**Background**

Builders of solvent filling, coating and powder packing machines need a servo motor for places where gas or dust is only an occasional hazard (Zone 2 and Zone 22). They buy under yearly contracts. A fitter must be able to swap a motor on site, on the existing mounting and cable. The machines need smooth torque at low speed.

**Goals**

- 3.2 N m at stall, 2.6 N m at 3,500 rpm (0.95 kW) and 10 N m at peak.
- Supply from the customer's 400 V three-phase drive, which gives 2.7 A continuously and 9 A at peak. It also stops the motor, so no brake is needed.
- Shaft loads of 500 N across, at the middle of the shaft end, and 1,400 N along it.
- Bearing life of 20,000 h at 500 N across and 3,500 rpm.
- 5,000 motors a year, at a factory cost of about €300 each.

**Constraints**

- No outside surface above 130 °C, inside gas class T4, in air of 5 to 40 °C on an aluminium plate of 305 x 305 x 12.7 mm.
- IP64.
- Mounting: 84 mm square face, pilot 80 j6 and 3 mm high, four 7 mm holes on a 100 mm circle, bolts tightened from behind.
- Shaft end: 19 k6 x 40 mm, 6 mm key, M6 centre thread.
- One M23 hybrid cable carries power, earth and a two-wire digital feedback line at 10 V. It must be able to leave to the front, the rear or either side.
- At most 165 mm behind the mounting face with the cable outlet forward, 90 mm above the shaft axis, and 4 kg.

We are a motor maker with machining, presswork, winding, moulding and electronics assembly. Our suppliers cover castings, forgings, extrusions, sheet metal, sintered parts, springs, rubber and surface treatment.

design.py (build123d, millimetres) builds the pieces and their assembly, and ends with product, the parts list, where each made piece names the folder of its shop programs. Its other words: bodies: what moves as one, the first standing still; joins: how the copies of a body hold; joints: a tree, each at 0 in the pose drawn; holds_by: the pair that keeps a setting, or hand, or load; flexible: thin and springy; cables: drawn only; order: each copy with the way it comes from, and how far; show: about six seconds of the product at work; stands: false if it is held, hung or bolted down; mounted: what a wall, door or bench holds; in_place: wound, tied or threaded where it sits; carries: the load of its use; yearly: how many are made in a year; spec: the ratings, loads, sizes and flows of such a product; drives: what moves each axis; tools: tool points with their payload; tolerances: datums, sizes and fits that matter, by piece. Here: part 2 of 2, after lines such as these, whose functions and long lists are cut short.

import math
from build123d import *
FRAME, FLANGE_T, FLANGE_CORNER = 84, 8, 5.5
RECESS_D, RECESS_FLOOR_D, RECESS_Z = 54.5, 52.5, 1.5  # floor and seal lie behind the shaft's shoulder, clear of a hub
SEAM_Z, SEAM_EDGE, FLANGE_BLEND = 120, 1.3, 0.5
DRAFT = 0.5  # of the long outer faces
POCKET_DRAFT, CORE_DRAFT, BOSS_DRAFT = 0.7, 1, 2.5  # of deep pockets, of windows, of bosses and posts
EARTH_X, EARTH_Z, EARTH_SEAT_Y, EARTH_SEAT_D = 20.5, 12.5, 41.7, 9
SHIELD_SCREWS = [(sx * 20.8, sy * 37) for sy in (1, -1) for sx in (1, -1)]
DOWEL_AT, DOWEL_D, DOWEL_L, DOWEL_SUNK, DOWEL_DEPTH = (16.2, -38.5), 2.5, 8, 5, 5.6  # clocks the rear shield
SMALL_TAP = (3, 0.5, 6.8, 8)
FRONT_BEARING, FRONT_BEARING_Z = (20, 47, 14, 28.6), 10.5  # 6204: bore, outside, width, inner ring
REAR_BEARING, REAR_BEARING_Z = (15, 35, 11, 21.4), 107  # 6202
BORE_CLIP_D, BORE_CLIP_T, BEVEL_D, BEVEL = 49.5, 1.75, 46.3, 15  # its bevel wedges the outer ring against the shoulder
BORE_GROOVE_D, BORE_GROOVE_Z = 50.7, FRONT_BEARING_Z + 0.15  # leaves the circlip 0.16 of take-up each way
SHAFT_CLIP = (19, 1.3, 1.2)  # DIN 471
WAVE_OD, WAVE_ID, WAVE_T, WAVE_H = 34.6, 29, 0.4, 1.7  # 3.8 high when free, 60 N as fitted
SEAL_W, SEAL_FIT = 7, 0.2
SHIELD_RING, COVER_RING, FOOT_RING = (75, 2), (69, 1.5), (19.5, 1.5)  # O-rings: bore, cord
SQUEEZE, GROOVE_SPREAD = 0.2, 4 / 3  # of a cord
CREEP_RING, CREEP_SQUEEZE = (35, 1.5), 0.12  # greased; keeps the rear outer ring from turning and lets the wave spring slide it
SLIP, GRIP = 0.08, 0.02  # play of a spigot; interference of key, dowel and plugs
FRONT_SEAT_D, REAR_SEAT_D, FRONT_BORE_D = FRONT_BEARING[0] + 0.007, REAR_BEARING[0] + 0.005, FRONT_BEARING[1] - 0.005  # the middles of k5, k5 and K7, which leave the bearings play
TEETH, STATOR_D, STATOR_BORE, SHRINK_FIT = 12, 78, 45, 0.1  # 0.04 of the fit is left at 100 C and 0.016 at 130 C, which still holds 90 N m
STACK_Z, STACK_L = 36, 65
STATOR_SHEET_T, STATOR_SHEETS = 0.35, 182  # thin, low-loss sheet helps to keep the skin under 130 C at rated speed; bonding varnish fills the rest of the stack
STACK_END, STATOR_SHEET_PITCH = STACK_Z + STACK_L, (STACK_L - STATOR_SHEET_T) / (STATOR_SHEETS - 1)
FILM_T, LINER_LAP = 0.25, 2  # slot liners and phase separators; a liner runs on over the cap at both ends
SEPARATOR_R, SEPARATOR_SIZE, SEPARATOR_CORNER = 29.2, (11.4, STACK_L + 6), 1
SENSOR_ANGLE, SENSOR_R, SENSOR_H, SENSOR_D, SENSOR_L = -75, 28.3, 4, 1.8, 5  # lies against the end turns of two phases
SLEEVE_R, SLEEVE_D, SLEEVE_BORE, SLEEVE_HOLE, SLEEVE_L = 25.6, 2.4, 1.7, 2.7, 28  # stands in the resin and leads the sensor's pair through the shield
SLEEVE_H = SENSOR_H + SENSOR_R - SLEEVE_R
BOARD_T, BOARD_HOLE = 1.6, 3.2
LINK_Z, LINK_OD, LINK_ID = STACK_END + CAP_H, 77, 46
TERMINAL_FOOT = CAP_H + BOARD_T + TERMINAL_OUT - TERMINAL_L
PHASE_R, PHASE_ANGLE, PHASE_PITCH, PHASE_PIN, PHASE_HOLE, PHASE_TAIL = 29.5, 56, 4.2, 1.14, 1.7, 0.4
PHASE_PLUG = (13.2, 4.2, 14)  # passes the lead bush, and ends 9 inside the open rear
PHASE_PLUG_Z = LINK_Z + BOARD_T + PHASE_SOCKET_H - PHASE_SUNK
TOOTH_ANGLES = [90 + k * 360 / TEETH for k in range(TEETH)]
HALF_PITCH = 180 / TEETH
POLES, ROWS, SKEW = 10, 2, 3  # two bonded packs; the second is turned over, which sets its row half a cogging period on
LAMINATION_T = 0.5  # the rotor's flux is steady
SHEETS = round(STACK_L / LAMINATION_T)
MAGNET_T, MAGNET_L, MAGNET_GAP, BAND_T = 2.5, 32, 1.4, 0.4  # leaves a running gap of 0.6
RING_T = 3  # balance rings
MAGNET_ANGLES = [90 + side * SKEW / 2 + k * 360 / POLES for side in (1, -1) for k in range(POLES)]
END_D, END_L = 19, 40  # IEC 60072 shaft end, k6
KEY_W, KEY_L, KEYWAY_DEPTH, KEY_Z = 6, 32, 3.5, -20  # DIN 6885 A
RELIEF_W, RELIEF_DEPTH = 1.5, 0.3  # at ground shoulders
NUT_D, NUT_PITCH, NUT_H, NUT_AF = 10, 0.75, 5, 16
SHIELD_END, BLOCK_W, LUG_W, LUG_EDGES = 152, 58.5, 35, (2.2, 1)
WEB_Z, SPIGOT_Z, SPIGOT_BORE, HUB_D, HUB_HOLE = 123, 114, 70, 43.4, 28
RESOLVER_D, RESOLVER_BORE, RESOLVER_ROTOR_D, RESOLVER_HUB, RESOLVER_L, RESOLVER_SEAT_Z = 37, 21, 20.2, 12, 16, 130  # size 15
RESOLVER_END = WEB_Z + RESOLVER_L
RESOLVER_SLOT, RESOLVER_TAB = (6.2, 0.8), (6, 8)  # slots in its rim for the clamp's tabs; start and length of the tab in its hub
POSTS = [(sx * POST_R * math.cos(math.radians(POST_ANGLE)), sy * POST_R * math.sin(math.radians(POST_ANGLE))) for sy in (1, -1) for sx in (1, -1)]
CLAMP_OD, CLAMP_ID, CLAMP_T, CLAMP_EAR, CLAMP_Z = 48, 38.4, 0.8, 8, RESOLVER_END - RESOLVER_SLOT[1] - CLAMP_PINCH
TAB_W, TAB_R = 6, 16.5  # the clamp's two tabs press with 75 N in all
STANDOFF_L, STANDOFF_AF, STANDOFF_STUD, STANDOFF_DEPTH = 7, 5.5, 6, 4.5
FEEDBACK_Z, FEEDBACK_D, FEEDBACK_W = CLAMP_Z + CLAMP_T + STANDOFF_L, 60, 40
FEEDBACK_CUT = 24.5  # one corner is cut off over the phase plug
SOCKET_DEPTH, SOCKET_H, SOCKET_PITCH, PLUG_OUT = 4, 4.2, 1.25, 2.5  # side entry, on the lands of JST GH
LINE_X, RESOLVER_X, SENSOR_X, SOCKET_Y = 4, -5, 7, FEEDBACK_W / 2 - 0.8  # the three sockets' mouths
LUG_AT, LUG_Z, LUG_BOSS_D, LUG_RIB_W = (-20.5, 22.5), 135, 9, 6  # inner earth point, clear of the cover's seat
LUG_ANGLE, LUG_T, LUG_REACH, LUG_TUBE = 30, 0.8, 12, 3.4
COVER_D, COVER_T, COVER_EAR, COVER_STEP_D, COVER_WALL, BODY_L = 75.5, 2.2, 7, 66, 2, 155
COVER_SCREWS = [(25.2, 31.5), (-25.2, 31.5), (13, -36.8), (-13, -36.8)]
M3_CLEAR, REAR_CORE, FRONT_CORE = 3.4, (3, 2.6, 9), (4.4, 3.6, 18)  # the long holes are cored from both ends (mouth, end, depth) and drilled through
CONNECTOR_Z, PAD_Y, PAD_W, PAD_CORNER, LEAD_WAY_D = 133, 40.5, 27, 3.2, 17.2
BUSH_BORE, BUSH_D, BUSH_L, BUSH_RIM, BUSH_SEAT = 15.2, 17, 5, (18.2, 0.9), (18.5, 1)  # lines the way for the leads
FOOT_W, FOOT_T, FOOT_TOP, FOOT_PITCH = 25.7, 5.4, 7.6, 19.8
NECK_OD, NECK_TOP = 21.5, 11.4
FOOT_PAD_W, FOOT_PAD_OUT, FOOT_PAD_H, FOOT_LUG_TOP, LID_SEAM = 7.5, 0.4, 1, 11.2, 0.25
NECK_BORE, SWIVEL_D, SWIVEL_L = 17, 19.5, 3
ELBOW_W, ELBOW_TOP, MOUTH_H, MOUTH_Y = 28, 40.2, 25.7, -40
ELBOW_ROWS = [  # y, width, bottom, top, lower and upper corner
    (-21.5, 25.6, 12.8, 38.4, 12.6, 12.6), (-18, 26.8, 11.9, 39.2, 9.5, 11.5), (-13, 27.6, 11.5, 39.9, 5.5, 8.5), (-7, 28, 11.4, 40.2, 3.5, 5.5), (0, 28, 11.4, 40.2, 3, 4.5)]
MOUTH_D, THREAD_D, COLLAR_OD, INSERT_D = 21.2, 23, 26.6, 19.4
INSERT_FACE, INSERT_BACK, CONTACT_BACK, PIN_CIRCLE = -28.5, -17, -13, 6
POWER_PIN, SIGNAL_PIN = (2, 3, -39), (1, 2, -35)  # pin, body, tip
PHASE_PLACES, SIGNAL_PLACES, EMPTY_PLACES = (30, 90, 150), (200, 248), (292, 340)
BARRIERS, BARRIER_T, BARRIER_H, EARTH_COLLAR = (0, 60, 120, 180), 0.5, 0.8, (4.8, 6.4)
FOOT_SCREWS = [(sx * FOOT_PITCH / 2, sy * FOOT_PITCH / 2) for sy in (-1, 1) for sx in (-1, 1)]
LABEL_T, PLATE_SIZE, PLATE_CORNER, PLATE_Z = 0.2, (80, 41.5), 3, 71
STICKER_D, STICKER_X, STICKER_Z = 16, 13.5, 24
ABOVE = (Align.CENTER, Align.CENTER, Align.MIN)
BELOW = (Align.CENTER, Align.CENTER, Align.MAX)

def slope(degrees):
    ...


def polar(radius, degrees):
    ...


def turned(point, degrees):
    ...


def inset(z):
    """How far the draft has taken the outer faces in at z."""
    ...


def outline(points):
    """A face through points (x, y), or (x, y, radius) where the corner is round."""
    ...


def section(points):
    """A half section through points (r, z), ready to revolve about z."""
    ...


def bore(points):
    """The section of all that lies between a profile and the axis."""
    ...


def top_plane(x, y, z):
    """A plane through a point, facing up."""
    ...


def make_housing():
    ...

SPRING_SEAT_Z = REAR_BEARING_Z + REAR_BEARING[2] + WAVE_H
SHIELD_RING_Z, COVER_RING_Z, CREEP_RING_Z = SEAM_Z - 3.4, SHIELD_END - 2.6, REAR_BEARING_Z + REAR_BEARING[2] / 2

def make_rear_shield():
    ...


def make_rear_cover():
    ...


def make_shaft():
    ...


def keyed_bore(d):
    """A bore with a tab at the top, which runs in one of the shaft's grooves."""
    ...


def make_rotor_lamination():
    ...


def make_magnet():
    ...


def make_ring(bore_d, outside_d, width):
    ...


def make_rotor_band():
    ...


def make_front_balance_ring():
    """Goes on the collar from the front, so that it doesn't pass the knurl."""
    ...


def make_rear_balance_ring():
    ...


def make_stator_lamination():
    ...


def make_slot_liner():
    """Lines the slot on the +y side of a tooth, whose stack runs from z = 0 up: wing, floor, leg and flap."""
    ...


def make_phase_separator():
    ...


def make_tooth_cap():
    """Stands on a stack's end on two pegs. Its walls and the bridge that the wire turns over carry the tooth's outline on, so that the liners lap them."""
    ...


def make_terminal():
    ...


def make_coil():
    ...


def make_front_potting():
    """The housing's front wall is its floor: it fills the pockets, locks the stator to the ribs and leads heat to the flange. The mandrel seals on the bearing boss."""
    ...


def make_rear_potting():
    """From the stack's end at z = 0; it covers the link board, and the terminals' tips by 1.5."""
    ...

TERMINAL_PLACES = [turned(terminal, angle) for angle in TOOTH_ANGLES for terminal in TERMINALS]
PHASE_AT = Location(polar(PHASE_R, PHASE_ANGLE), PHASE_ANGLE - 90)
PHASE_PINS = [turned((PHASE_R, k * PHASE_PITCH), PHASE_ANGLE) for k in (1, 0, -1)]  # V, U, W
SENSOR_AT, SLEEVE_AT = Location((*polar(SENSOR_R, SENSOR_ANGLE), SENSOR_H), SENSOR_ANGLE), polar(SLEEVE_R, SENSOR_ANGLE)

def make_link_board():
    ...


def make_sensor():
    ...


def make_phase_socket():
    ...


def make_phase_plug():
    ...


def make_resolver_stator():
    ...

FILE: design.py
def make_resolver_rotor():
    with BuildPart() as rotor:
        inner, outer = RESOLVER_HUB / 2, RESOLVER_ROTOR_D / 2
        revolve(section([(inner, 0), (inner + 2, 0), (inner + 2, 1), (outer, 1), (outer, RESOLVER_L - 1), (inner + 2, RESOLVER_L - 1), (inner + 2, RESOLVER_L), (inner, RESOLVER_L)]), Axis.Z)
        with BuildSketch(Plane.XY.offset(RESOLVER_TAB[0])):
            Circle(inner + 1)
            add(keyed_bore(RESOLVER_HUB), mode=Mode.SUBTRACT)
        extrude(amount=RESOLVER_TAB[1])
    return rotor.part


def make_resolver_clamp():
    """Screwed flat on the posts; the two arcs between them are springs, each with a tab in a slot of the resolver's rim."""
    with BuildPart() as clamp:
        with BuildSketch() as flat:
            Circle(CLAMP_OD / 2)
            with Locations(POSTS):
                Circle(CLAMP_EAR / 2)
            fillet([v for v in flat.vertices() if abs(v.Y) > 1], 2)
            Circle(CLAMP_ID / 2, mode=Mode.SUBTRACT)
            with PolarLocations(TAB_R, 2, start_angle=90):
                Rectangle(CLAMP_ID / 2 - TAB_R + 1, TAB_W, align=(Align.MIN, Align.CENTER))
            fillet([v for v in flat.vertices() if abs(abs(v.X) - TAB_W / 2) < 1e-4], 0.6)
            with Locations(POSTS):
                Circle(M3_CLEAR / 2, mode=Mode.SUBTRACT)
        extrude(amount=CLAMP_T)
    return clamp.part


def make_feedback_board():
    with BuildPart() as board:
        with BuildSketch():
            Circle(FEEDBACK_D / 2)
            Rectangle(FEEDBACK_D, FEEDBACK_W, mode=Mode.INTERSECT)
            with PolarLocations(FEEDBACK_CUT, 1, start_angle=PHASE_ANGLE):
                Rectangle(FEEDBACK_D, FEEDBACK_D, align=(Align.MIN, Align.CENTER), mode=Mode.SUBTRACT)
            with Locations(POSTS):
                Circle(BOARD_HOLE / 2, mode=Mode.SUBTRACT)
        extrude(amount=BOARD_T)
    return board.part


def plug_width(ways):
    return (ways + 1) * SOCKET_PITCH


def make_signal_socket(ways):
    """Its mouth lies on y = 0 and faces -y; the plug's rib keys it."""
    with BuildPart() as socket:
        Box(plug_width(ways) + 2, SOCKET_DEPTH, SOCKET_H, align=(Align.CENTER, Align.MIN, Align.MIN))
        with Locations((0, 0, SOCKET_H / 2)):
            add(make_signal_plug(ways, GRIP), mode=Mode.SUBTRACT)
    return socket.part


def make_signal_plug(ways, under=0):
    with BuildPart() as plug:
        with BuildSketch(Plane.XZ.offset(PLUG_OUT)):
            Rectangle(plug_width(ways) - under, 2.4 - under)
            Rectangle(1.5, 1.7, align=(Align.CENTER, Align.MIN))
        extrude(amount=0.8 - PLUG_OUT - SOCKET_DEPTH)
    return plug.part


# ---------------------------------------------------------------- connector: z is its swivel, and the mouth faces -y

MOUTH = Plane((0, 0, MOUTH_H), x_dir=(-1, 0, 0), z_dir=(0, 1, 0))


def contact_place(angle):
    x, y = polar(PIN_CIRCLE, angle)
    return -x, y


def make_connector_foot():
    with BuildPart() as foot:
        with BuildSketch():
            RectangleRounded(FOOT_W, FOOT_W, 2.5)
        extrude(amount=FOOT_TOP)
        with BuildSketch(Plane.XY.offset(FOOT_T)):
            with GridLocations(FOOT_W, FOOT_W, 2, 2):
                RectangleRounded(12, 12, 2.5)
        extrude(amount=FOOT_TOP, mode=Mode.SUBTRACT)
        with Locations((0, 0, FOOT_PAD_H)):  # a pad on each side; two rise as lugs under the elbow
            Box(FOOT_PAD_W, FOOT_W + 2 * FOOT_PAD_OUT, FOOT_TOP - FOOT_PAD_H, align=ABOVE)
            Box(FOOT_W + 2 * FOOT_PAD_OUT, FOOT_PAD_W, FOOT_LUG_TOP - FOOT_PAD_H, align=ABOVE)
        Cylinder(NECK_OD / 2, NECK_TOP, align=ABOVE)
        Cylinder(SWIVEL_D / 2, NECK_TOP + SWIVEL_L, align=ABOVE)
        Cylinder(NECK_BORE / 2, NECK_TOP + SWIVEL_L, align=ABOVE, mode=Mode.SUBTRACT)
        with Locations(FOOT_SCREWS):
            Cylinder(1.6, FOOT_T, align=ABOVE, mode=Mode.SUBTRACT)
        with BuildSketch():  # groove for the O-ring
            Circle(FOOT_RING[0] / 2 + GROOVE_SPREAD * FOOT_RING[1] - 0.2)
            Circle(FOOT_RING[0] / 2 - 0.2, mode=Mode.SUBTRACT)
        extrude(amount=(1 - SQUEEZE) * FOOT_RING[1], mode=Mode.SUBTRACT)
    return foot.part


def make_lead_bush():
    """Its rim lies captive between the shield and the connector's foot"""
    (rim_d, rim_t), taper = BUSH_RIM, BUSH_L * slope(CORE_DRAFT)
    with BuildPart() as bush:
        revolve(section([(BUSH_BORE / 2, rim_t, 0.4), (rim_d / 2, rim_t), (rim_d / 2, 0), (BUSH_D / 2, 0), (BUSH_D / 2 - taper, -BUSH_L), (BUSH_BORE / 2 - taper, -BUSH_L)]), Axis.Z)
    return bush.part


def elbow_shell():
    with BuildPart(mode=Mode.PRIVATE) as elbow:
        for y, width, bottom, top, lower, upper in ELBOW_ROWS:
            with BuildSketch(Plane.XZ.offset(-y)):
                add(outline([(-width / 2, bottom, lower), (width / 2, bottom, lower), (width / 2, top, upper), (-width / 2, top, upper)]))
        loft()
        revolve(bore([(ELBOW_W / 2, NECK_TOP, lower), (ELBOW_W / 2, ELBOW_TOP, upper)]), Axis.Z, 180)
        collar = ELBOW_ROWS[0][0]
        revolve(MOUTH * bore([(MOUTH_D / 2 - 0.3, MOUTH_Y), (MOUTH_D / 2, MOUTH_Y + 0.3), (MOUTH_D / 2, MOUTH_Y + 5), (THREAD_D / 2, MOUTH_Y + 6), (THREAD_D / 2, collar - 6.5),
                              (MOUTH_D / 2, collar - 6), (MOUTH_D / 2, collar - 4.5), (THREAD_D / 2 + 0.3, collar - 4.5), (THREAD_D / 2 + 0.3, collar - 2), (COLLAR_OD / 2, collar - 2, 0.5),
                              (COLLAR_OD / 2, collar, 0.3)]), Axis(MOUTH.origin, MOUTH.z_dir))
        with Locations(MOUTH.offset(MOUTH_Y)):
            Cylinder(INSERT_D / 2, INSERT_BACK - MOUTH_Y, align=ABOVE, mode=Mode.SUBTRACT)
            Cylinder(INSERT_D / 2 - 0.5, 7 - MOUTH_Y, align=ABOVE, mode=Mode.SUBTRACT)
        Cylinder(SWIVEL_D / 2 + 0.02, MOUTH_H + 5, align=ABOVE, mode=Mode.SUBTRACT)
    return elbow.part


def lid_room(seam=0):
    """All that lies behind the seam of the elbow's lid."""
    with BuildPart(mode=Mode.PRIVATE) as room:
        with BuildSketch(Plane.YZ):
            add(outline([(20, NECK_TOP + 0.5), (1, NECK_TOP + 0.5), (-3, NECK_TOP + 4, 4), (-3, 29, 12), (7, ELBOW_TOP - 3), (20, ELBOW_TOP - 3)]))
            if seam:
                offset(amount=-seam)
        extrude(amount=ELBOW_W, both=True)
        Cylinder(ELBOW_W / 2 - 2, ELBOW_TOP - 4, align=ABOVE, mode=Mode.SUBTRACT)  # the elbow's wall stays shut behind the seam
    return room.part


def make_connector_elbow():
    with BuildPart() as elbow:
        add(elbow_shell())
        add(lid_room(), mode=Mode.SUBTRACT)
    return elbow.part


def make_connector_lid():
    with BuildPart() as lid:
        add(elbow_shell())
        add(lid_room(LID_SEAM), mode=Mode.INTERSECT)
    return lid.part


def make_connector_insert():
    """About its own axis, z, as MOUTH places it."""
    with BuildPart() as insert:
        revolve(section([(0, INSERT_FACE), (INSERT_D / 2 - 1, INSERT_FACE), (INSERT_D / 2 - 1, MOUTH_Y + 0.5), (INSERT_D / 2, MOUTH_Y + 0.5), (INSERT_D / 2, INSERT_BACK), (0, INSERT_BACK)]), Axis.Z)
        with Locations((0, 0, MOUTH_Y + 0.5)):  # the ribs that key the plug
            with PolarLocations(INSERT_D / 2 - 1, 2, start_angle=64, angular_range=52, endpoint=True):
                Box(1.4, 3.6, INSERT_FACE - MOUTH_Y, align=ABOVE)
        with BuildSketch(Plane.XY.offset(INSERT_FACE)):  # barriers between the power contacts, collars round the others
            with Locations([Rot(0, 0, angle) for angle in BARRIERS]):
                Rectangle(INSERT_D / 2 - 0.5, BARRIER_T, align=(Align.MIN, Align.CENTER))
            Circle(EARTH_COLLAR[1] / 2)
            Circle(EARTH_COLLAR[0] / 2, mode=Mode.SUBTRACT)
            with Locations([contact_place(a) for a in SIGNAL_PLACES + EMPTY_PLACES]):
                Circle(SIGNAL_PIN[1] / 2 + BARRIER_T)
        extrude(amount=-BARRIER_H)
        for places, pin in ((POWER_PLACES, POWER_PIN), ([contact_place(a) for a in SIGNAL_PLACES + EMPTY_PLACES], SIGNAL_PIN)):
            with Locations(places):
                Cylinder(pin[1] / 2, -2 * MOUTH_Y, mode=Mode.SUBTRACT)
    return insert.part


POWER_PLACES = [*(contact_place(a) for a in PHASE_PLACES), (0, 0)]  # V, U, W and earth


def make_contact(pin):
    d, body, tip = pin
    with BuildPart() as contact:
        revolve(bore([(d / 2, tip, 0.45 * d), (d / 2, INSERT_FACE), (body / 2, INSERT_FACE), (body / 2, CONTACT_BACK)]), Axis.Z)
    return contact.part


# ---------------------------------------------------------------- labels, left blank

def make_rating_plate():
    with BuildPart() as plate:
        with BuildSketch():
            RectangleRounded(*PLATE_SIZE, PLATE_CORNER)
        extrude(amount=LABEL_T)
    return plate.part


def make_earth_sticker():
    with BuildPart() as sticker:
        Cylinder(STICKER_D / 2, LABEL_T, align=ABOVE)
    return sticker.part


def on_land(angle, across, z):
    """The place of a label on the land that faces this angle."""
    return Rot(0, 0, angle) * Plane((FRAME / 2 - inset(z), across, z), x_dir=(-slope(DRAFT), 0, 1), z_dir=(1, 0, slope(DRAFT))).location


# ---------------------------------------------------------------- standard parts

def ball_track(size, play):
    """The section that the balls sweep, in one piece with the outer ring"""
    d, outside, width, _ = size
    with BuildSketch(Plane.XZ, mode=Mode.PRIVATE) as track:
        with Locations(((d + outside) / 4, width / 2)):
            Circle(0.15 * (outside - d) + play)
    return track.sketch


def make_inner_ring(size):
    d, _, width, shoulder = size
    with BuildPart() as ring:
        revolve(section([(d / 2 + 0.4, 0), (shoulder / 2, 0), (shoulder / 2, width), (d / 2 + 0.4, width), (d / 2, width - 0.4), (d / 2, 0.4)]), Axis.Z)
        revolve(ball_track(size, 0.02), Axis.Z, mode=Mode.SUBTRACT)
    return ring.part


def make_outer_ring(size):
    """With the balls and both seals."""
    d, outside, width, shoulder = size
    inner, lip, outer = shoulder / 2 + 0.05, (outside + d - shoulder) / 2, outside / 2
    side = [(inner, 0.5), (lip, 0.5), (lip, 0), (outer - 0.4, 0), (outer, 0.4)]
    with BuildPart() as ring:
        revolve(section([*side, *[(r, width - z) for r, z in side[::-1]]]), Axis.Z)
        revolve(ball_track(size, 0), Axis.Z)
    return ring.part


def make_shaft_seal():
    r, outer = (FRONT_BEARING[0] - SEAL_FIT) / 2, (FRONT_BEARING[1] + SEAL_FIT) / 2
    with BuildPart() as seal:
        revolve(section([(r + 3, 0), (outer - 0.2, 0), (outer, 0.2), (outer, SEAL_W - 0.5), (outer - 0.5, SEAL_W), (outer - 2, SEAL_W), (outer - 2, 2.4), (r + 3.2, 2.4), (r + 1.6, 3.6),
                         (r + 1, 6), (r, 6), (r, 3.4), (r + 0.8, 1), (r + 1.4, 1), (r + 2.2, 1.4)]), Axis.Z)
    return seal.part


def make_o_ring(size):
    with BuildPart() as ring:
        Torus((size[0] + size[1]) / 2, size[1] / 2)
    return ring.part


def make_wave_spring():
    wave = (WAVE_H - WAVE_T) / 2
    rims = [Edge.make_spline([(*polar(d / 2, a), wave + wave * math.cos(math.radians(3 * a))) for a in range(0, 360, 10)], periodic=True) for d in (WAVE_ID, WAVE_OD)]
    with BuildPart() as spring:
        extrude(Face.make_surface_from_curves(*rims), amount=WAVE_T, dir=(0, 0, 1))
    return spring.part


def make_bore_circlip():
    outer, wide, lug, gap = BORE_CLIP_D / 2, 4.4, 6.4, 7.3
    with BuildPart() as ring:
        with BuildSketch():
            Circle(outer)
            with Locations((0, -0.2 * wide)):
                Circle(outer - 0.8 * wide, mode=Mode.SUBTRACT)
            with Locations((0, lug - outer)):
                RectangleRounded(gap + 10, 2 * lug, 1.5, align=(Align.CENTER, Align.MAX))
            Circle(outer, mode=Mode.INTERSECT)
            Rectangle(gap, 2 * outer, align=(Align.CENTER, Align.MAX), mode=Mode.SUBTRACT)
            with Locations([(side * (gap / 2 + 2.5), lug - outer - 2.5) for side in (1, -1)]):
                Circle(1.25, mode=Mode.SUBTRACT)
        extrude(amount=BORE_CLIP_T)
        revolve(section([(BEVEL_D / 2, 0), (BORE_GROOVE_D / 2, 0), (BORE_GROOVE_D / 2, (BORE_GROOVE_D - BEVEL_D) / 2 * slope(BEVEL))]), Axis.Z, mode=Mode.SUBTRACT)
    return ring.part


def make_shaft_circlip():
    inner, wide, lug, gap = SHAFT_CLIP[0] / 2, 2.6, 4, 3.6
    with BuildPart() as ring:
        with BuildSketch():
            with Locations((0, 0.2 * wide)):
                Circle(inner + 0.8 * wide)
            Rectangle(gap + 2 * lug, inner + lug, align=(Align.CENTER, Align.MAX))
            Circle(inner + lug, mode=Mode.INTERSECT)
            Circle(inner, mode=Mode.SUBTRACT)
            Rectangle(gap, 2 * inner, align=(Align.CENTER, Align.MAX), mode=Mode.SUBTRACT)
            with Locations([(side * (gap + lug) / 2, -inner - 1.3) for side in (1, -1)]):
                Circle(1, mode=Mode.SUBTRACT)
        extrude(amount=SHAFT_CLIP[2])
    return ring.part


def make_key():
    with BuildPart() as key:
        with BuildSketch():
            SlotOverall(KEY_L, KEY_W)
        extrude(amount=KEY_W)
        chamfer(key.faces().sort_by(Axis.Z)[0].edges() + key.faces().sort_by(Axis.Z)[-1].edges(), 0.3)
    return key.part


def make_cap_screw(length):
    d, head, key = 3, 5.5, 2.5
    with BuildPart() as screw:
        revolve(bore([(0.38 * d, -length), (d / 2, 0.12 * d - length), (d / 2, 0), (head / 2, 0), (head / 2, 0.9 * d), (0.45 * head, d)]), Axis.Z)
        with BuildSketch(Plane.XY.offset(d)):
            RegularPolygon(key / 2, 6, major_radius=False)
        extrude(amount=-0.55 * d, mode=Mode.SUBTRACT)
    return screw.part


def make_cross_screw(d, length):
    """M3 with a pan head, M4 with a cheese head."""
    head, high, edge = {3: (5.6, 2.4, 1.3), 4: (7, 2.6, 0.7)}[d]
    with BuildPart() as screw:
        revolve(bore([(0.38 * d, -length), (d / 2, 0.12 * d - length), (d / 2, 0), (head / 2, 0), (head / 2, high, edge)]), Axis.Z)
        with BuildSketch(Plane.XY.offset(high)):
            Rectangle(d, 0.25 * d)
            Rectangle(0.25 * d, d)
        extrude(amount=-0.55 * high, mode=Mode.SUBTRACT)
    return screw.part


def make_spring_washer():
    with BuildPart() as washer:
        add(make_ring(4.1, 7.6, 0.9))
        with Locations(Location((3.8, 0, 0.45), (30, 0, 0))):
            Box(4, 0.3, 3.6, mode=Mode.SUBTRACT)
    return washer.part


def make_nut():
    with BuildPart() as nut:
        with BuildSketch():
            RegularPolygon(NUT_AF / 2, 6, major_radius=False)
            Circle(NUT_D / 2, mode=Mode.SUBTRACT)
        extrude(amount=NUT_H)
        revolve(bore([(NUT_AF / 2 - 0.3, 0), (NUT_AF / 2 + 2, 1.4), (NUT_AF / 2 + 2, NUT_H - 1.4), (NUT_AF / 2 - 0.3, NUT_H)]), Axis.Z, mode=Mode.INTERSECT)
    return nut.part


def make_standoff():
    d, pitch = SMALL_TAP[:2]
    with BuildPart() as standoff:
        Cylinder(0.59 * STANDOFF_AF, STANDOFF_L, align=ABOVE)
        chamfer(standoff.edges().filter_by(GeomType.CIRCLE), 0.08 * STANDOFF_AF)
        with BuildSketch():
            RegularPolygon(STANDOFF_AF / 2, 6, major_radius=False, rotation=30)
        extrude(amount=STANDOFF_L, mode=Mode.INTERSECT)
        with Locations((0, 0, STANDOFF_L)):
            Cylinder(d / 2, STANDOFF_DEPTH, align=BELOW, mode=Mode.SUBTRACT)
        Cylinder(d / 2 - 0.65 * pitch, 1.5 * pitch, align=BELOW)
        with Locations((0, 0, -1.5 * pitch)):
            Cylinder(d / 2, STANDOFF_STUD - 1.5 * pitch, align=BELOW)
        chamfer(standoff.edges().group_by(Axis.Z)[0], 0.6 * pitch)
    return standoff.part


def make_dowel():
    with BuildPart() as dowel:
        Cylinder(DOWEL_D / 2, DOWEL_L, align=ABOVE)
        chamfer(dowel.edges().filter_by(GeomType.CIRCLE), 0.25)
    return dowel.part


def make_earth_lug():
    with BuildPart() as lug:
        with BuildSketch():
            Circle(4)
            Rectangle(LUG_REACH - 3, LUG_TUBE - 0.6, align=(Align.MIN, Align.CENTER))
            Circle(2.15, mode=Mode.SUBTRACT)
        extrude(amount=LUG_T)
        with BuildSketch(Plane.YZ.offset(LUG_REACH)):
            with Locations((0, LUG_TUBE / 2 + 0.1)):
                Circle(LUG_TUBE / 2)
                Circle(1, mode=Mode.SUBTRACT)
        extrude(amount=-5)
    return lug.part


# ---------------------------------------------------------------- assembly

MOTOR = Plane((0, 0, FRAME / 2), x_dir=(-1, 0, 0), z_dir=(0, 1, 0)).location
CONNECTOR = Pos(0, CONNECTOR_Z, FRAME / 2 + PAD_Y)
WASHER_T, LOCK_T = 0.5, 0.9


def at(z, angle=0, xy=(0, 0)):
    return MOTOR * Pos(*xy, z) * Rot(0, 0, angle)


def board_edge(x, side):
    """The mouth of a socket on the feedback board's upper (1) or lower (-1) edge."""
    return at(FEEDBACK_Z + BOARD_T, 90 + side * 90, (x, side * SOCKET_Y))


if __name__ == "__main__":
    FLIP, MOUTH_AT, EARTH = Rot(180, 0, 0), CONNECTOR * MOUTH.location, MOTOR * top_plane(EARTH_X, EARTH_SEAT_Y, EARTH_Z).location
    stator_sheet, rotor_sheet, liner, cap, coil = make_stator_lamination(), make_rotor_lamination(), make_slot_liner(), make_tooth_cap(), make_coil()
    separator, terminal, magnet, standoff = make_phase_separator(), make_terminal(), make_magnet(), make_standoff()
    shield_screw, foot_screw, cover_screw, board_screw = make_cap_screw(40), make_cap_screw(10), make_cross_screw(3, 8), make_cross_screw(3, 5)
    earth_screw, lock_washer, power_contact, signal_contact = make_cross_screw(4, 6), make_spring_washer(), make_contact(POWER_PIN), make_contact(SIGNAL_PIN)
    small_socket, small_plug = make_signal_socket(2), make_signal_plug(2)
    assembly = Compound(children=[
        MOTOR * make_housing(),  # Housing-1
        MOTOR * make_rear_shield(),  # Rear shield-1
        MOTOR * make_rear_cover(),  # Rear cover-1
        *[at(STACK_Z + k * STATOR_SHEET_PITCH, a) * stator_sheet for a in TOOTH_ANGLES for k in range(STATOR_SHEETS)],  # Stator lamination
        *[place * liner for a in TOOTH_ANGLES for place in (at(STACK_Z, a), at(STACK_END, a) * FLIP)],  # Slot liner
        *[place * cap for a in TOOTH_ANGLES for place in (at(STACK_Z, a) * FLIP, at(STACK_END, a))],  # Tooth cap
        *[at(STACK_END + TERMINAL_FOOT, 0, xy) * terminal for xy in TERMINAL_PLACES],  # Terminal
        *[at(STACK_Z, a) * coil for a in TOOTH_ANGLES],  # Coil
        *[at(STACK_Z + STACK_L / 2, a + HALF_PITCH) * Location((SEPARATOR_R, FILM_T / 2, 0), (90, 0, 0)) * separator for a in TOOTH_ANGLES],  # Phase separator
        MOTOR * make_front_potting(),  # Front potting-1
        at(STACK_END) * make_rear_potting(),  # Rear potting-1
        at(LINK_Z) * make_link_board(),  # Link board-1
        at(STACK_END) * SENSOR_AT * make_sensor(),  # Temperature sensor-1
        at(STACK_END + SLEEVE_H, 0, SLEEVE_AT) * make_ring(SLEEVE_BORE, SLEEVE_D, SLEEVE_L),  # Sensor sleeve-1
        at(LINK_Z + BOARD_T) * PHASE_AT * make_phase_socket(),  # Phase socket-1
        at(PHASE_PLUG_Z) * PHASE_AT * make_phase_plug(),  # Phase plug-1
        MOTOR * make_shaft(),  # Shaft-1
        MOTOR * top_plane(0, END_D / 2 - KEYWAY_DEPTH, KEY_Z).location * Rot(0, 0, 90) * make_key(),  # Key-1
        *[pack * Pos(0, 0, k * LAMINATION_T) * rotor_sheet for pack in (at(STACK_Z), at(STACK_END) * Rot(0, 180, 0)) for k in range(SHEETS // ROWS)],  # Rotor lamination
        *[at(STACK_Z + k // POLES * (STACK_L - MAGNET_L), angle) * magnet for k, angle in enumerate(MAGNET_ANGLES)],  # Magnet
        at(STACK_Z) * make_rotor_band(),  # Rotor band-1
        at(STACK_Z - RING_T) * make_front_balance_ring(),  # Front balance ring-1
        at(STACK_END) * make_rear_balance_ring(),  # Rear balance ring-1
        at(FRONT_BEARING_Z) * make_inner_ring(FRONT_BEARING),  # Front bearing inner ring-1
        at(FRONT_BEARING_Z) * make_outer_ring(FRONT_BEARING),  # Front bearing outer ring-1
        at(REAR_BEARING_Z) * make_inner_ring(REAR_BEARING),  # Rear bearing inner ring-1
        at(REAR_BEARING_Z) * make_outer_ring(REAR_BEARING),  # Rear bearing outer ring-1
        at(FRONT_BEARING_Z - BORE_CLIP_T) * make_bore_circlip(),  # Bore circlip-1
        at(FRONT_BEARING_Z - SHAFT_CLIP[2]) * make_shaft_circlip(),  # Shaft circlip-1
        at(SPRING_SEAT_Z - WAVE_H) * make_wave_spring(),  # Wave spring-1
        at(RECESS_Z) * make_shaft_seal(),  # Shaft seal-1
        at(SHIELD_RING_Z) * make_o_ring(SHIELD_RING),  # Shield O-ring-1
        at(COVER_RING_Z) * make_o_ring(COVER_RING),  # Cover O-ring-1
        at(CREEP_RING_Z) * make_o_ring(CREEP_RING),  # Bearing O-ring-1
        at(SEAM_Z - DOWEL_SUNK, 0, DOWEL_AT) * make_dowel(),  # Dowel-1
        *[at(SHIELD_END, 0, xy) * shield_screw for xy in SHIELD_SCREWS],  # Shield screw
        *[at(SHIELD_END + COVER_T, 0, xy) * cover_screw for xy in COVER_SCREWS],  # Cover screw
        at(WEB_Z) * make_resolver_stator(),  # Resolver stator-1
        at(WEB_Z) * make_resolver_rotor(),  # Resolver rotor-1
        at(RESOLVER_END) * make_nut(),  # Resolver nut-1
        at(CLAMP_Z) * make_resolver_clamp(),  # Resolver clamp-1
        *[at(CLAMP_Z + CLAMP_T, 0, xy) * standoff for xy in POSTS],  # Standoff
        at(FEEDBACK_Z) * make_feedback_board(),  # Feedback board-1
        *[at(FEEDBACK_Z + BOARD_T, 0, xy) * board_screw for xy in POSTS],  # Board screw
        board_edge(LINE_X, 1) * small_socket,  # Line socket-1
        board_edge(SENSOR_X, -1) * small_socket,  # Sensor socket-1
        board_edge(RESOLVER_X, -1) * make_signal_socket(6),  # Resolver socket-1

        board_edge(LINE_X, 1) * Pos(0, 0, SOCKET_H / 2) * small_plug,  # Line plug-1
        board_edge(SENSOR_X, -1) * Pos(0, 0, SOCKET_H / 2) * small_plug,  # Sensor plug-1
        board_edge(RESOLVER_X, -1) * Pos(0, 0, SOCKET_H / 2) * make_signal_plug(6),  # Resolver plug-1
        CONNECTOR * Pos(0, 0, -BUSH_SEAT[1]) * make_lead_bush(),  # Lead bush-1
        CONNECTOR * make_connector_foot(),  # Connector foot-1
        CONNECTOR * make_connector_elbow(),  # Connector elbow-1
        CONNECTOR * make_connector_lid(),  # Connector lid-1
        MOUTH_AT * make_connector_insert(),  # Connector insert-1
        *[MOUTH_AT * Pos(*xy) * power_contact for xy in POWER_PLACES],  # Power contact
        *[MOUTH_AT * Pos(*contact_place(a)) * signal_contact for a in SIGNAL_PLACES],  # Signal contact
        CONNECTOR * Pos(0, 0, (1 - SQUEEZE) * FOOT_RING[1] / 2) * make_o_ring(FOOT_RING),  # Connector O-ring-1
        *[CONNECTOR * Pos(*xy, FOOT_T) * foot_screw for xy in FOOT_SCREWS],  # Connector screw
        at(LUG_Z, LUG_ANGLE, LUG_AT) * make_earth_lug(),  # Earth lug-1
        EARTH * make_ring(4.3, 8, WASHER_T),  # Earth washer-1
        *[place * lock_washer for place in (EARTH * Pos(0, 0, WASHER_T), at(LUG_Z + LUG_T, 0, LUG_AT))],  # Lock washer
        *[place * earth_screw for place in (EARTH * Pos(0, 0, WASHER_T + LOCK_T), at(LUG_Z + LUG_T + LOCK_T, 0, LUG_AT))],  # Earth screw
        MOTOR * on_land(180, 0, PLATE_Z) * make_rating_plate(),  # Rating plate-1
        MOTOR * on_land(90, -STICKER_X, STICKER_Z) * make_earth_sticker(),  # Earth sticker-1
    ])


# ---------------------------------------------------------------- product

def copies(name, count, first=0):
    return [f"{name}-{first + k + 1}" for k in range(count)]


def place(x, y, z):
    """A point of the motor in the product's frame."""
    return [-x, z, y + FRAME / 2]


def thread(male, d, pitch, start, end):
    return {"male": male, "d": d, "pitch": pitch, "from": [0, 0, start], "to": [0, 0, end]}


def fit(drawn, z, nominal, low, high):
    """The round face at z keeps these ISO 286 deviations from its nominal size."""
    return {"at": [0, 0, z], "d": drawn, "size": [round(nominal + limit - drawn, 3) for limit in (low, high)]}


FRONT, REAR, UP, DOWN, RIGHT = [0, -1, 0], [0, 1, 0], [0, 0, 1], [0, 0, -1], [1, 0, 0]


def radial(angle):
    x, y = polar(1, angle)
    return [-x, 0, y]


def put(names, way, travel):
    return {"put": [names] if isinstance(names, str) else names, "from": way, "travel": travel}


def stacked(sheets, way):
    return [{"put": sheets[:1]}, *[put(sheet, way, 2) for sheet in sheets[1:]]]


def pole_steps(k):
    """One segment: stacked, capped, lined and wound from one terminal to the other."""
    angle = TOOTH_ANGLES[k]
    return [*stacked(SEGMENTS[k], REAR), put(f"Tooth cap-{2 * k + 1}", FRONT, 5), put(f"Tooth cap-{2 * k + 2}", REAR, 5), put(copies("Terminal", 2, 2 * k), REAR, 8),
            put(f"Slot liner-{2 * k + 1}", radial(angle + 90), 8), put(f"Slot liner-{2 * k + 2}", radial(angle - 90), 8), {"put": [f"Coil-{k + 1}"], "in_place": "wound"}]


def lead(d, finish, *points):
    return {"d": d, "finish": finish, "through": [[body, place(*xyz), way] for body, xyz, way in points]}


def from_contact(xy):
    return "connector", (xy[0], PAD_Y + MOUTH_H + xy[1], CONNECTOR_Z + CONTACT_BACK), REAR


def phase_lead(finish, xy, pin, rise, back):
    """Down the neck, back under the cover, and over into the plug: the loop is its slack."""
    top, heading = PHASE_PLUG_Z + PHASE_PLUG[2], math.degrees(math.atan2(pin[1] - rise[1], pin[0] - rise[0]))
    crown = [(a + b) / 2 for a, b in zip(rise, pin)]
    return lead(LEAD_D, finish, from_contact(xy), *[("frame", (rise[0], y, CONNECTOR_Z + back), DOWN) for y in (NECK_Y, rise[1] + LOOP_R)], ("frame", (*rise, top - 1), REAR),
                ("frame", (*crown, top + LOOP_R), radial(heading)), ("frame", (*pin, top), FRONT))


def resolver_lead(finish, x):
    """Out of the resolver's rim, and round the board's lower edge into the plug."""
    z = RESOLVER_END - 4
    bend = (PLUG_Z - z) / 2
    return lead(0.8, finish, *[("frame", (x, -y, z), DOWN) for y in (math.sqrt(RESOLVER_D**2 / 4 - x**2), PLUG_Y)], ("frame", (x, -PLUG_Y - bend, z + bend), REAR), ("frame", (x, -PLUG_Y, PLUG_Z), UP))


def sensor_lead(side):
    """From the sensor up its sleeve and round into the plug."""
    start, sleeve, x = turned((SENSOR_R, side * 0.4), SENSOR_ANGLE), turned((SLEEVE_R, side * 0.4), SENSOR_ANGLE), SENSOR_X + side * SOCKET_PITCH / 2
    return lead(0.7, "white plastic", ("frame", (*start, STACK_END + SENSOR_H), radial(SENSOR_ANGLE + 180)),
                *[("frame", (*sleeve, STACK_END + SLEEVE_H + up), REAR) for up in (0, SLEEVE_L)], ("frame", (x, -PLUG_Y - 4.5, PLUG_Z - 4.5), REAR), ("frame", (x, -PLUG_Y, PLUG_Z), UP))


SEGMENTS = [copies("Stator lamination", STATOR_SHEETS, k * STATOR_SHEETS) for k in range(TEETH)]
PACKS = [copies("Rotor lamination", SHEETS // ROWS, row * SHEETS // ROWS) for row in range(ROWS)]
ROTOR_SHEETS, MAGNETS, RINGS = copies("Rotor lamination", SHEETS), copies("Magnet", POLES * ROWS), ["Front balance ring-1", "Rear balance ring-1"]
SWIVEL = ["Connector elbow-1", "Connector lid-1", "Connector insert-1", *copies("Power contact", 4), *copies("Signal contact", 2)]
PLUG_Z, PLUG_Y = FEEDBACK_Z + BOARD_T + SOCKET_H / 2, SOCKET_Y + PLUG_OUT
LEAD_D, LOOP_R, NECK_Y, BUSH_END_Y = 1.5, 7, PAD_Y + NECK_TOP, PAD_Y - BUSH_SEAT[1] - BUSH_L
LUG_MOUTH = [centre + reach for centre, reach in zip(LUG_AT, polar(LUG_REACH, LUG_ANGLE))]
LOCKED = [(copies("Shield screw", 4), "Housing-1"), (["Resolver nut-1"], "Shaft-1"), *[(copies(name, 4), "Rear shield-1") for name in ("Cover screw", "Connector screw", "Standoff")]]

RECEPTACLE = "M23 angled receptacle that plugs onto its separate flange and swivels stiffly on it, 8 places, 630 V 20 A, IP67"
RESOLVER = "frameless resolver size 15, 37 x 16, keyed bore 12, slotted rim, one speed, 7 V 10 kHz, 155 C"
RESIN = {"bought": "ceramic-filled epoxy potting resin, class F", "material": "epoxy resin", "finish": "#6b4a22 plastic"}
PLASTIC = {"material": "PA66 V0", "finish": "#ece6d4 plastic"}
HOT_PLASTIC = {**PLASTIC, "material": "PPS-GF40"}
PLATED = {"bought": RECEPTACLE, "material": "zinc", "finish": "nickel"}
COATED = {"material": "aluminium A380", "finish": "#242426 paint"}
FKM = {"material": "rubber FKM", "finish": "black rubber"}

product = {
    "name": "Hazardous-area servo motor, 84 mm frame",
    "yearly": 5000,
    "pieces": {
        "Housing": {"folder": "housing", **COATED, "inside": "aluminium"},  # one finish for the casting, whose mounting face and pilot are bare metal
        "Rear shield": {"folder": "rear_shield", **COATED},
        "Rear cover": {"folder": "rear_cover", **COATED},
        "Shaft": {"folder": "shaft", "material": "steel C45", "finish": "bright steel"},
        "Stator lamination": {"folder": "stator_lamination", "material": "electrical steel M270-35A", "finish": "steel"},
        "Rotor lamination": {"folder": "rotor_lamination", "material": "electrical steel M400-50A", "finish": "steel"},
        "Tooth cap": {"folder": "tooth_cap", "material": "PPS-GF40", "finish": "#a08a68 plastic"},
        "Slot liner": {"folder": "slot_liner", "material": "PEN", "finish": "white plastic", "flexible": True},
        "Phase separator": {"folder": "phase_separator", "material": "PEN", "finish": "white plastic", "flexible": True},
        "Front balance ring": {"folder": "front_balance_ring", "material": "aluminium 6061-T6", "finish": "aluminium"},
        "Rear balance ring": {"folder": "rear_balance_ring", "material": "aluminium 6061-T6", "finish": "aluminium"},
        "Resolver clamp": {"folder": "resolver_clamp", "material": "stainless spring steel 301", "finish": "stainless steel", "flexible": True},
        "Lead bush": {"folder": "lead_bush", "material": "PBT-GF30 V0", "finish": "black plastic"},
        "Link board": {"folder": "link_board", "material": "FR4", "finish": "green"},
        "Feedback board": {"folder": "feedback_board", "material": "FR4", "finish": "green"},
        "Rating plate": {"folder": "rating_plate", "material": "PET", "finish": "#dcdee0 plastic"},
        "Earth sticker": {"folder": "earth_sticker", "material": "PET", "finish": "#f2cf1d plastic"},
        "Coil": {"bought": "enamelled copper wire 0.5 mm, grade 2, class 180, 11.3 m", "material": "copper", "finish": "copper", "grams": 21},
        "Terminal": {"bought": "pointed terminal pin 1 x 8 with a barbed foot, phosphor bronze, tinned", "material": "phosphor bronze", "finish": "tin", "grams": 0.05},
        "Front potting": {**RESIN, "grams": 150},  # each with half of the 90 g that fill the slots and soak the coils
        "Rear potting": {**RESIN, "grams": 80},
        "Magnet": {"bought": "arc magnet NdFeB N38SH, R21.5 x R19 x 32", "material": "neodymium", "finish": "nickel", "grams": 6.7},
        "Rotor band": {"bought": "glass banding tape with epoxy, class F", "material": "glass fibre and epoxy", "finish": "#c9b978 plastic", "grams": 6.7},
        "Temperature sensor": {"bought": "PT1000 winding sensor in a ceramic sleeve, with leads", "material": "ceramic", "finish": "white", "grams": 0.05},
        "Sensor sleeve": {"bought": "resin-stiffened glass sleeving 2.4 x 1.7, class H, 2.5 kV", "material": "glass fibre and epoxy", "finish": "#c9b978 plastic", "grams": 0.1},
        "Front bearing inner ring": {"bought": "BEARING 6204"},  # both bearings are the sealed kind with C3 play, and with seals and grease for 150 C
        "Front bearing outer ring": {"bought": "BEARING 6204"},
        "Rear bearing inner ring": {"bought": "BEARING 6202"},
        "Rear bearing outer ring": {"bought": "BEARING 6202"},
        "Bore circlip": {"bought": "bevelled bore circlip 47 x 1.75, 15 degrees, takes up end play", "material": "spring steel", "finish": "blackened spring steel", "grams": 6.5, "flexible": True},
        "Shaft circlip": {"bought": "shaft circlip DIN 471 20 x 1.2, groove 19 x 1.3", "material": "spring steel", "finish": "blackened spring steel", "grams": 1.3, "flexible": True},
        "Wave spring": {"bought": "wave spring washer for bearing 6202, 34.6 x 29 x 0.4, 60 N", "material": "spring steel", "finish": "bright steel", "grams": 0.9, "flexible": True},
        "Shaft seal": {"bought": "rotary shaft seal 20 x 47 x 7, PTFE lip, FKM case", "material": "rubber FKM", "finish": "#47626e rubber", "grams": 16},
        "Shield O-ring": {"bought": "ORING 75x2", **FKM},
        "Cover O-ring": {"bought": "ORING 69x1.5", **FKM},
        "Bearing O-ring": {"bought": "ORING 35x1.5", **FKM},
        "Connector O-ring": {"bought": "ORING 19.5x1.5", **FKM},
        "Key": {"bought": "parallel key DIN6885 A 6 x 6 x 32, steel C45", "material": "steel C45", "finish": "steel", "grams": 8.7},
        "Dowel": {"bought": "ISO2338 2.5x8"},
        "Shield screw": {"bought": "ISO4762 M3x40", "finish": "zinc steel"},
        "Connector screw": {"bought": "ISO4762 M3x10", "finish": "blackened steel"},
        "Cover screw": {"bought": "ISO7045 M3x8", "finish": "blackened steel"},
        "Board screw": {"bought": "ISO7045 M3x5"},
        "Earth screw": {"bought": "cheese head screw ISO 7048 M4 x 6, cross recess, A2", "material": "stainless steel", "finish": "stainless steel", "grams": 1.2, "threads": [thread(True, 4, 0.7, 0, -6)]},
        "Earth washer": {"bought": "washer ISO 7092 M4, A2", "material": "stainless steel", "finish": "stainless steel", "grams": 0.14},
        "Lock washer": {"bought": "spring lock washer M4, DIN 127 B, 4.1 x 7.6 x 0.9", "material": "zinc steel", "finish": "zinc steel", "grams": 0.2},
        "Earth lug": {"bought": "bare ring terminal 1 mm2, M4", "material": "copper, tinned", "finish": "tin", "grams": 0.6},
        "Resolver stator": {"bought": RESOLVER, "material": "steel and copper", "finish": "steel", "grams": 50},
        "Resolver rotor": {"bought": RESOLVER, "material": "steel and copper", "finish": "copper", "grams": 18},
        "Resolver nut": {"bought": "ISO4035 M10x0.75"},
        "Standoff": {"bought": "male-female hexagon standoff M3 x 7 + 6, 5.5 across flats, brass", "material": "brass", "finish": "nickel", "grams": 1.6,
                     "threads": [thread(True, 3, 0.5, -0.75, -STANDOFF_STUD), thread(False, 3, 0.5, STANDOFF_L, STANDOFF_L - STANDOFF_DEPTH)]},
        "Phase socket": {"bought": "raised shrouded power header, keyed, 3 square pins 1.14 at 4.2, 26 high, 600 V 13 A, 150 C", **HOT_PLASTIC, "grams": 4},
        "Phase plug": {"bought": "keyed latching crimp plug, 3 contacts at 4.2, 600 V 13 A, 150 C", **HOT_PLASTIC, "grams": 1.6},
        **{f"{name} socket": {"bought": f"keyed header, pitch 1.25, side entry, {ways} ways, 50 V 1 A, 125 C", **HOT_PLASTIC, "grams": 0.2} for name, ways in (("Line", 2), ("Sensor", 2), ("Resolver", 6))},
        **{f"{name} plug": {"bought": f"keyed latching crimp plug, pitch 1.25, {ways} ways, 50 V 1 A, 125 C", **HOT_PLASTIC, "grams": 0.1} for name, ways in (("Line", 2), ("Sensor", 2), ("Resolver", 6))},
        "Connector foot": {**PLATED, "grams": 22},
        "Connector elbow": {**PLATED, "grams": 62},
        "Connector lid": {**PLATED, "grams": 14},
        "Connector insert": {"bought": RECEPTACLE, **PLASTIC, "grams": 5},
        "Power contact": {"bought": RECEPTACLE, "material": "brass", "finish": "gold", "grams": 1.1},
        "Signal contact": {"bought": RECEPTACLE, "material": "brass", "finish": "gold", "grams": 0.4},
    },
    "bodies": {
        "frame": ["Housing-1"],
        "rotor": ["Shaft-1", "Key-1", *ROTOR_SHEETS, *MAGNETS, "Rotor band-1", *RINGS, "Front bearing inner ring-1", "Rear bearing inner ring-1",
                  "Shaft circlip-1", "Resolver rotor-1", "Resolver nut-1"],
        "connector": SWIVEL,
    },
    "joins": [
        *[[a, b, "glue"] for sheets in SEGMENTS + PACKS for a, b in zip(sheets, sheets[1:])],  # the strip's bonding varnish, baked in the stack
        # The dovetailed ring as a whole is shrunk into the housing by SHRINK_FIT; no single sheet goes all round, so that fit has no pair here.
        *[[end, piece, "glue"] for k, sheets in enumerate(SEGMENTS) for end, sheet, cap in (("Front potting-1", sheets[0], 2 * k + 1), ("Rear potting-1", sheets[-1], 2 * k + 2))
          for piece in (sheet, f"Tooth cap-{cap}", f"Coil-{k + 1}", f"Phase separator-{k + 1}")],
        *[["Housing-1", end, "glue"] for end in ("Front potting-1", "Rear potting-1")],
        *[[piece, "Rear potting-1", "glue"] for piece in ("Link board-1", "Temperature sensor-1", "Sensor sleeve-1")],
        *[[terminal, piece, how] for k in range(TEETH) for terminal in copies("Terminal", 2, 2 * k)
          for piece, how in ((f"Tooth cap-{2 * k + 2}", "press"), (f"Coil-{k + 1}", "solder"), ("Link board-1", "solder"))],
        ["Phase socket-1", "Link board-1", "solder"],
        ["Phase plug-1", "Phase socket-1", "snap"],
        *[[f"{name} socket-1", "Feedback board-1", "solder"] for name in ("Line", "Sensor", "Resolver")],
        *[[f"{name} plug-1", f"{name} socket-1", "press"] for name in ("Line", "Sensor", "Resolver")],  # their latches are not drawn
        *[[piece, "Shaft-1", "press"] for piece in (*ROTOR_SHEETS[round(RELIEF_W / LAMINATION_T):], *RINGS, "Front bearing inner ring-1", "Rear bearing inner ring-1", "Key-1")],
        *[[magnet, piece, "glue"] for k, magnet in enumerate(MAGNETS) for piece in ("Rotor band-1", RINGS[k // POLES])],  # each is glued on the laminations under it, and the band's resin wets the rings
        *[[piece, "Housing-1", "press"] for piece in ("Front bearing outer ring-1", "Shaft seal-1", "Dowel-1")],
        *[[screw, piece, "glue"] for screws, piece in LOCKED for screw in screws],  # thread locker
        *[[screw, standoff, "glue"] for screw, standoff in zip(copies("Board screw", 4), copies("Standoff", 4))],
        *[[label, "Housing-1", "glue"] for label in ("Rating plate-1", "Earth sticker-1")],
    ],
    "joints": [
        {"name": "shaft", "type": "hinge", "on": "frame", "moves": "rotor", "at": place(0, 0, 0), "axis": FRONT},
        {"name": "swivel", "type": "hinge", "on": "frame", "moves": "connector", "at": place(0, NECK_Y, CONNECTOR_Z), "axis": UP, "range": [-110, 200],
         "holds_by": ["Connector foot-1", "Connector elbow-1"]},
    ],
    # 3.2 N m at stall with 2.7 A; 2.6 N m at 3500 rpm, 0.95 kW; 10 N m with 9 A
    "drives": [{"joint": "shaft", "by": ["Coil-1", "Magnet-1"], "rated": 2.6, "peak": 10, "speed": 21000, "brake": False}],
    "tools": [{"on": "Shaft-1", "at": place(0, 0, KEY_Z), "payload_kg": 51}],  # 500 N across the shaft
    # Rails, all from the external drive, which holds the fuses, limits the current, stops the motor and trips on its temperature:
    #   400 V three-phase, 2.7 A, 9 A peak: three power contacts -> three ETFE leads of 0.75 mm2 -> latched phase plug -> link board -> 12 coils in star
    #   earth: the middle contact -> lead of 0.75 mm2 -> lug on the rear shield -> the two bare turned seam faces, drawn together by four screws -> housing,
    #     on which a second earth screw stands outside
    #   10 V, 0.1 A, with the data on it: two signal contacts -> line pair -> feedback board, whose step-down converter makes 3.3 V
    #   resolver: six cores to the feedback board's exciter and inputs; PT1000: a pair to its divider; the drive's I2t limit covers peaks too short for it
    "cables": [
        *[phase_lead(*way) for way in zip(("blue plastic", "violet plastic", "brown plastic"), POWER_PLACES, PHASE_PINS, ((-1, 31.5), (0.5, 29), (1.5, 27)), (1, 3, 0))],
        lead(LEAD_D, "#7fae2a plastic", from_contact(POWER_PLACES[3]), *[("frame", (-4, y, CONNECTOR_Z - 1), DOWN) for y in (NECK_Y, PAD_Y)],
             ("frame", (*LUG_MOUTH, LUG_Z + LUG_TUBE / 2 + 0.1), radial(LUG_ANGLE + 180))),
        *[lead(1, finish, from_contact(contact_place(angle)), *[("frame", (x, y, CONNECTOR_Z - 3), DOWN) for y in (NECK_Y, BUSH_END_Y - 4)],
               *[("frame", (x, PLUG_Y + 3.5, z), REAR) for z in (CONNECTOR_Z + 2, PLUG_Z - 3.5)], ("frame", (x, PLUG_Y, PLUG_Z), DOWN))
          for finish, angle, x in zip(("black plastic", "red plastic"), SIGNAL_PLACES, (LINE_X + SOCKET_PITCH / 2, LINE_X - SOCKET_PITCH / 2))],
        *[resolver_lead(f"{colour} plastic", RESOLVER_X + (k - 2.5) * SOCKET_PITCH) for k, colour in enumerate(("white", "grey", "yellow", "blue", "red", "black"))],
        *[sensor_lead(side) for side in (1, -1)],
    ],
    "order": [
        *[{"group": f"pole {k + 1}", "steps": pole_steps(k)} for k in range(TEETH)],
        {"group": "link", "steps": [{"put": ["Link board-1"]}, put("Phase socket-1", REAR, 10)]},
        {"group": "stator", "steps": [
            {"put": ["@pole 1"]}, *[put(f"@pole {k + 1}", REAR, 92) for k in range(1, TEETH)],
            put(copies("Phase separator", TEETH), REAR, 87), put("Temperature sensor-1", REAR, 10), put("@link", REAR, 10), put("Sensor sleeve-1", REAR, 10)]},
        *[{"group": f"pack {k + 1}", "steps": stacked(sheets, way)} for k, (sheets, way) in enumerate(zip(PACKS, (REAR, FRONT)))],
        {"group": "rotor", "steps": [
            {"put": ["Shaft-1"]}, put("@pack 1", REAR, 112), put("@pack 2", REAR, 87), put(RINGS[0], FRONT, 80), put(RINGS[1], REAR, 50),
            *[put(magnet, radial(angle), 8) for magnet, angle in zip(MAGNETS, MAGNET_ANGLES)],
            {"put": ["Rotor band-1"], "in_place": "wound"}, put(["Rear bearing inner ring-1", "Rear bearing outer ring-1"], REAR, 45)]},
        {"group": "shield", "steps": [{"put": ["Rear shield-1"]}, put("Shield O-ring-1", FRONT, 15), put("Wave spring-1", FRONT, 20), put("Bearing O-ring-1", FRONT, 15)]},
        {"group": "feedback", "steps": [{"put": ["Feedback board-1"]}, put(["Line socket-1", "Sensor socket-1", "Resolver socket-1"], REAR, 10)]},
        {"group": "cover", "steps": [{"put": ["Rear cover-1"]}, put("Cover O-ring-1", FRONT, 10)]},
        {"put": ["Housing-1"]},
        put("@stator", REAR, 102),  # into the housing heated to 180 C, until the key stands in the fork of the top cap
        {"put": ["Front potting-1", "Rear potting-1"], "in_place": "poured"},  # one vacuum pour, flange down, round a mandrel; drawn as its two ends
        put("Dowel-1", REAR, 10),
        put(["Front bearing inner ring-1", "Front bearing outer ring-1"], FRONT, 35),
        put("Bore circlip-1", FRONT, 20),
        put("@rotor", REAR, 172),  # on a guide, with a sleeve behind the front bearing's inner ring
        put("Shaft circlip-1", FRONT, 55),
        put("@shield", REAR, 45),
        put(copies("Shield screw", 4), REAR, 45),
        put("Lead bush-1", UP, 10),
        put("Connector O-ring-1", UP, 10),
        put("Connector foot-1", UP, 20),
        put(copies("Connector screw", 4), UP, 12),
        put(SWIVEL, UP, 20),  # it comes wired: phase plug, line plug and lug drop through the bush into the empty shield
        put("Phase plug-1", REAR, 25),
        put("Earth lug-1", REAR, 25),
        put("Lock washer-2", REAR, 25),
        put("Earth screw-2", REAR, 30),
        put(["Resolver stator-1", "Resolver rotor-1"], REAR, 35),
        put("Resolver nut-1", REAR, 20),
        put("Resolver clamp-1", REAR, 20),
        put(copies("Standoff", 4), REAR, 25),
        put("@feedback", REAR, 15),
        put(copies("Board screw", 4), REAR, 15),
        put("Line plug-1", UP, 4),
        put(["Sensor plug-1", "Resolver plug-1"], DOWN, 4),  # then the shaft is spun, and the resolver's offset from the back-EMF is stored on the board
        put("@cover", REAR, 15),
        put(copies("Cover screw", 4), REAR, 15),
        put("Shaft seal-1", FRONT, 55),
        put("Key-1", UP, 10),
        put("Earth washer-1", UP, 10),
        put("Lock washer-1", UP, 10),
        put("Earth screw-1", UP, 15),
        put("Rating plate-1", RIGHT, 10),
        put("Earth sticker-1", UP, 10),
    ],
    "show": [
        {"move": {"swivel": 180}, "seconds": 1.2},
        {"move": {"shaft": 90}, "seconds": 0.6},
        {"move": {"shaft": -90}, "seconds": 0.6},
        {"move": {"shaft": 1080}, "seconds": 2.6, "steady": True},
        {"move": {"swivel": 0}, "seconds": 1},
    ],
    "tolerances": {
        "Housing": {"features": [fit(FRONT_BORE_D, FRONT_BEARING_Z + FRONT_BEARING[2] / 2, FRONT_BEARING[1], -0.018, 0.007)]},  # K7
        "Shaft": {"features": [
            fit(FRONT_SEAT_D, FRONT_BEARING_Z + FRONT_BEARING[2] / 2, FRONT_BEARING[0], 0.002, 0.011),  # k5
            fit(REAR_SEAT_D, REAR_BEARING_Z + REAR_BEARING[2] / 2, REAR_BEARING[0], 0.001, 0.009)]},  # k5
    },
    "carries": [{"on": ["Shaft-1"], "newtons": 500}],
    "stands": False,
    "mounted": ["Housing-1"],
    "spec": {
        "grams": 3650,
        "volts": 400,
        "watts": 950,
        "ip": 64,
        "mates": [["Housing-1", "PCD 100"]],
        "loads": [{"on": "Shaft-1", "newtons": 500, "way": DOWN, "at": place(0, 0, KEY_Z)}, {"on": "Shaft-1", "newtons": 1400, "way": REAR, "at": place(0, 0, -END_L)},
                  {"joint": "shaft", "newton_metres": 10}],
    },
}
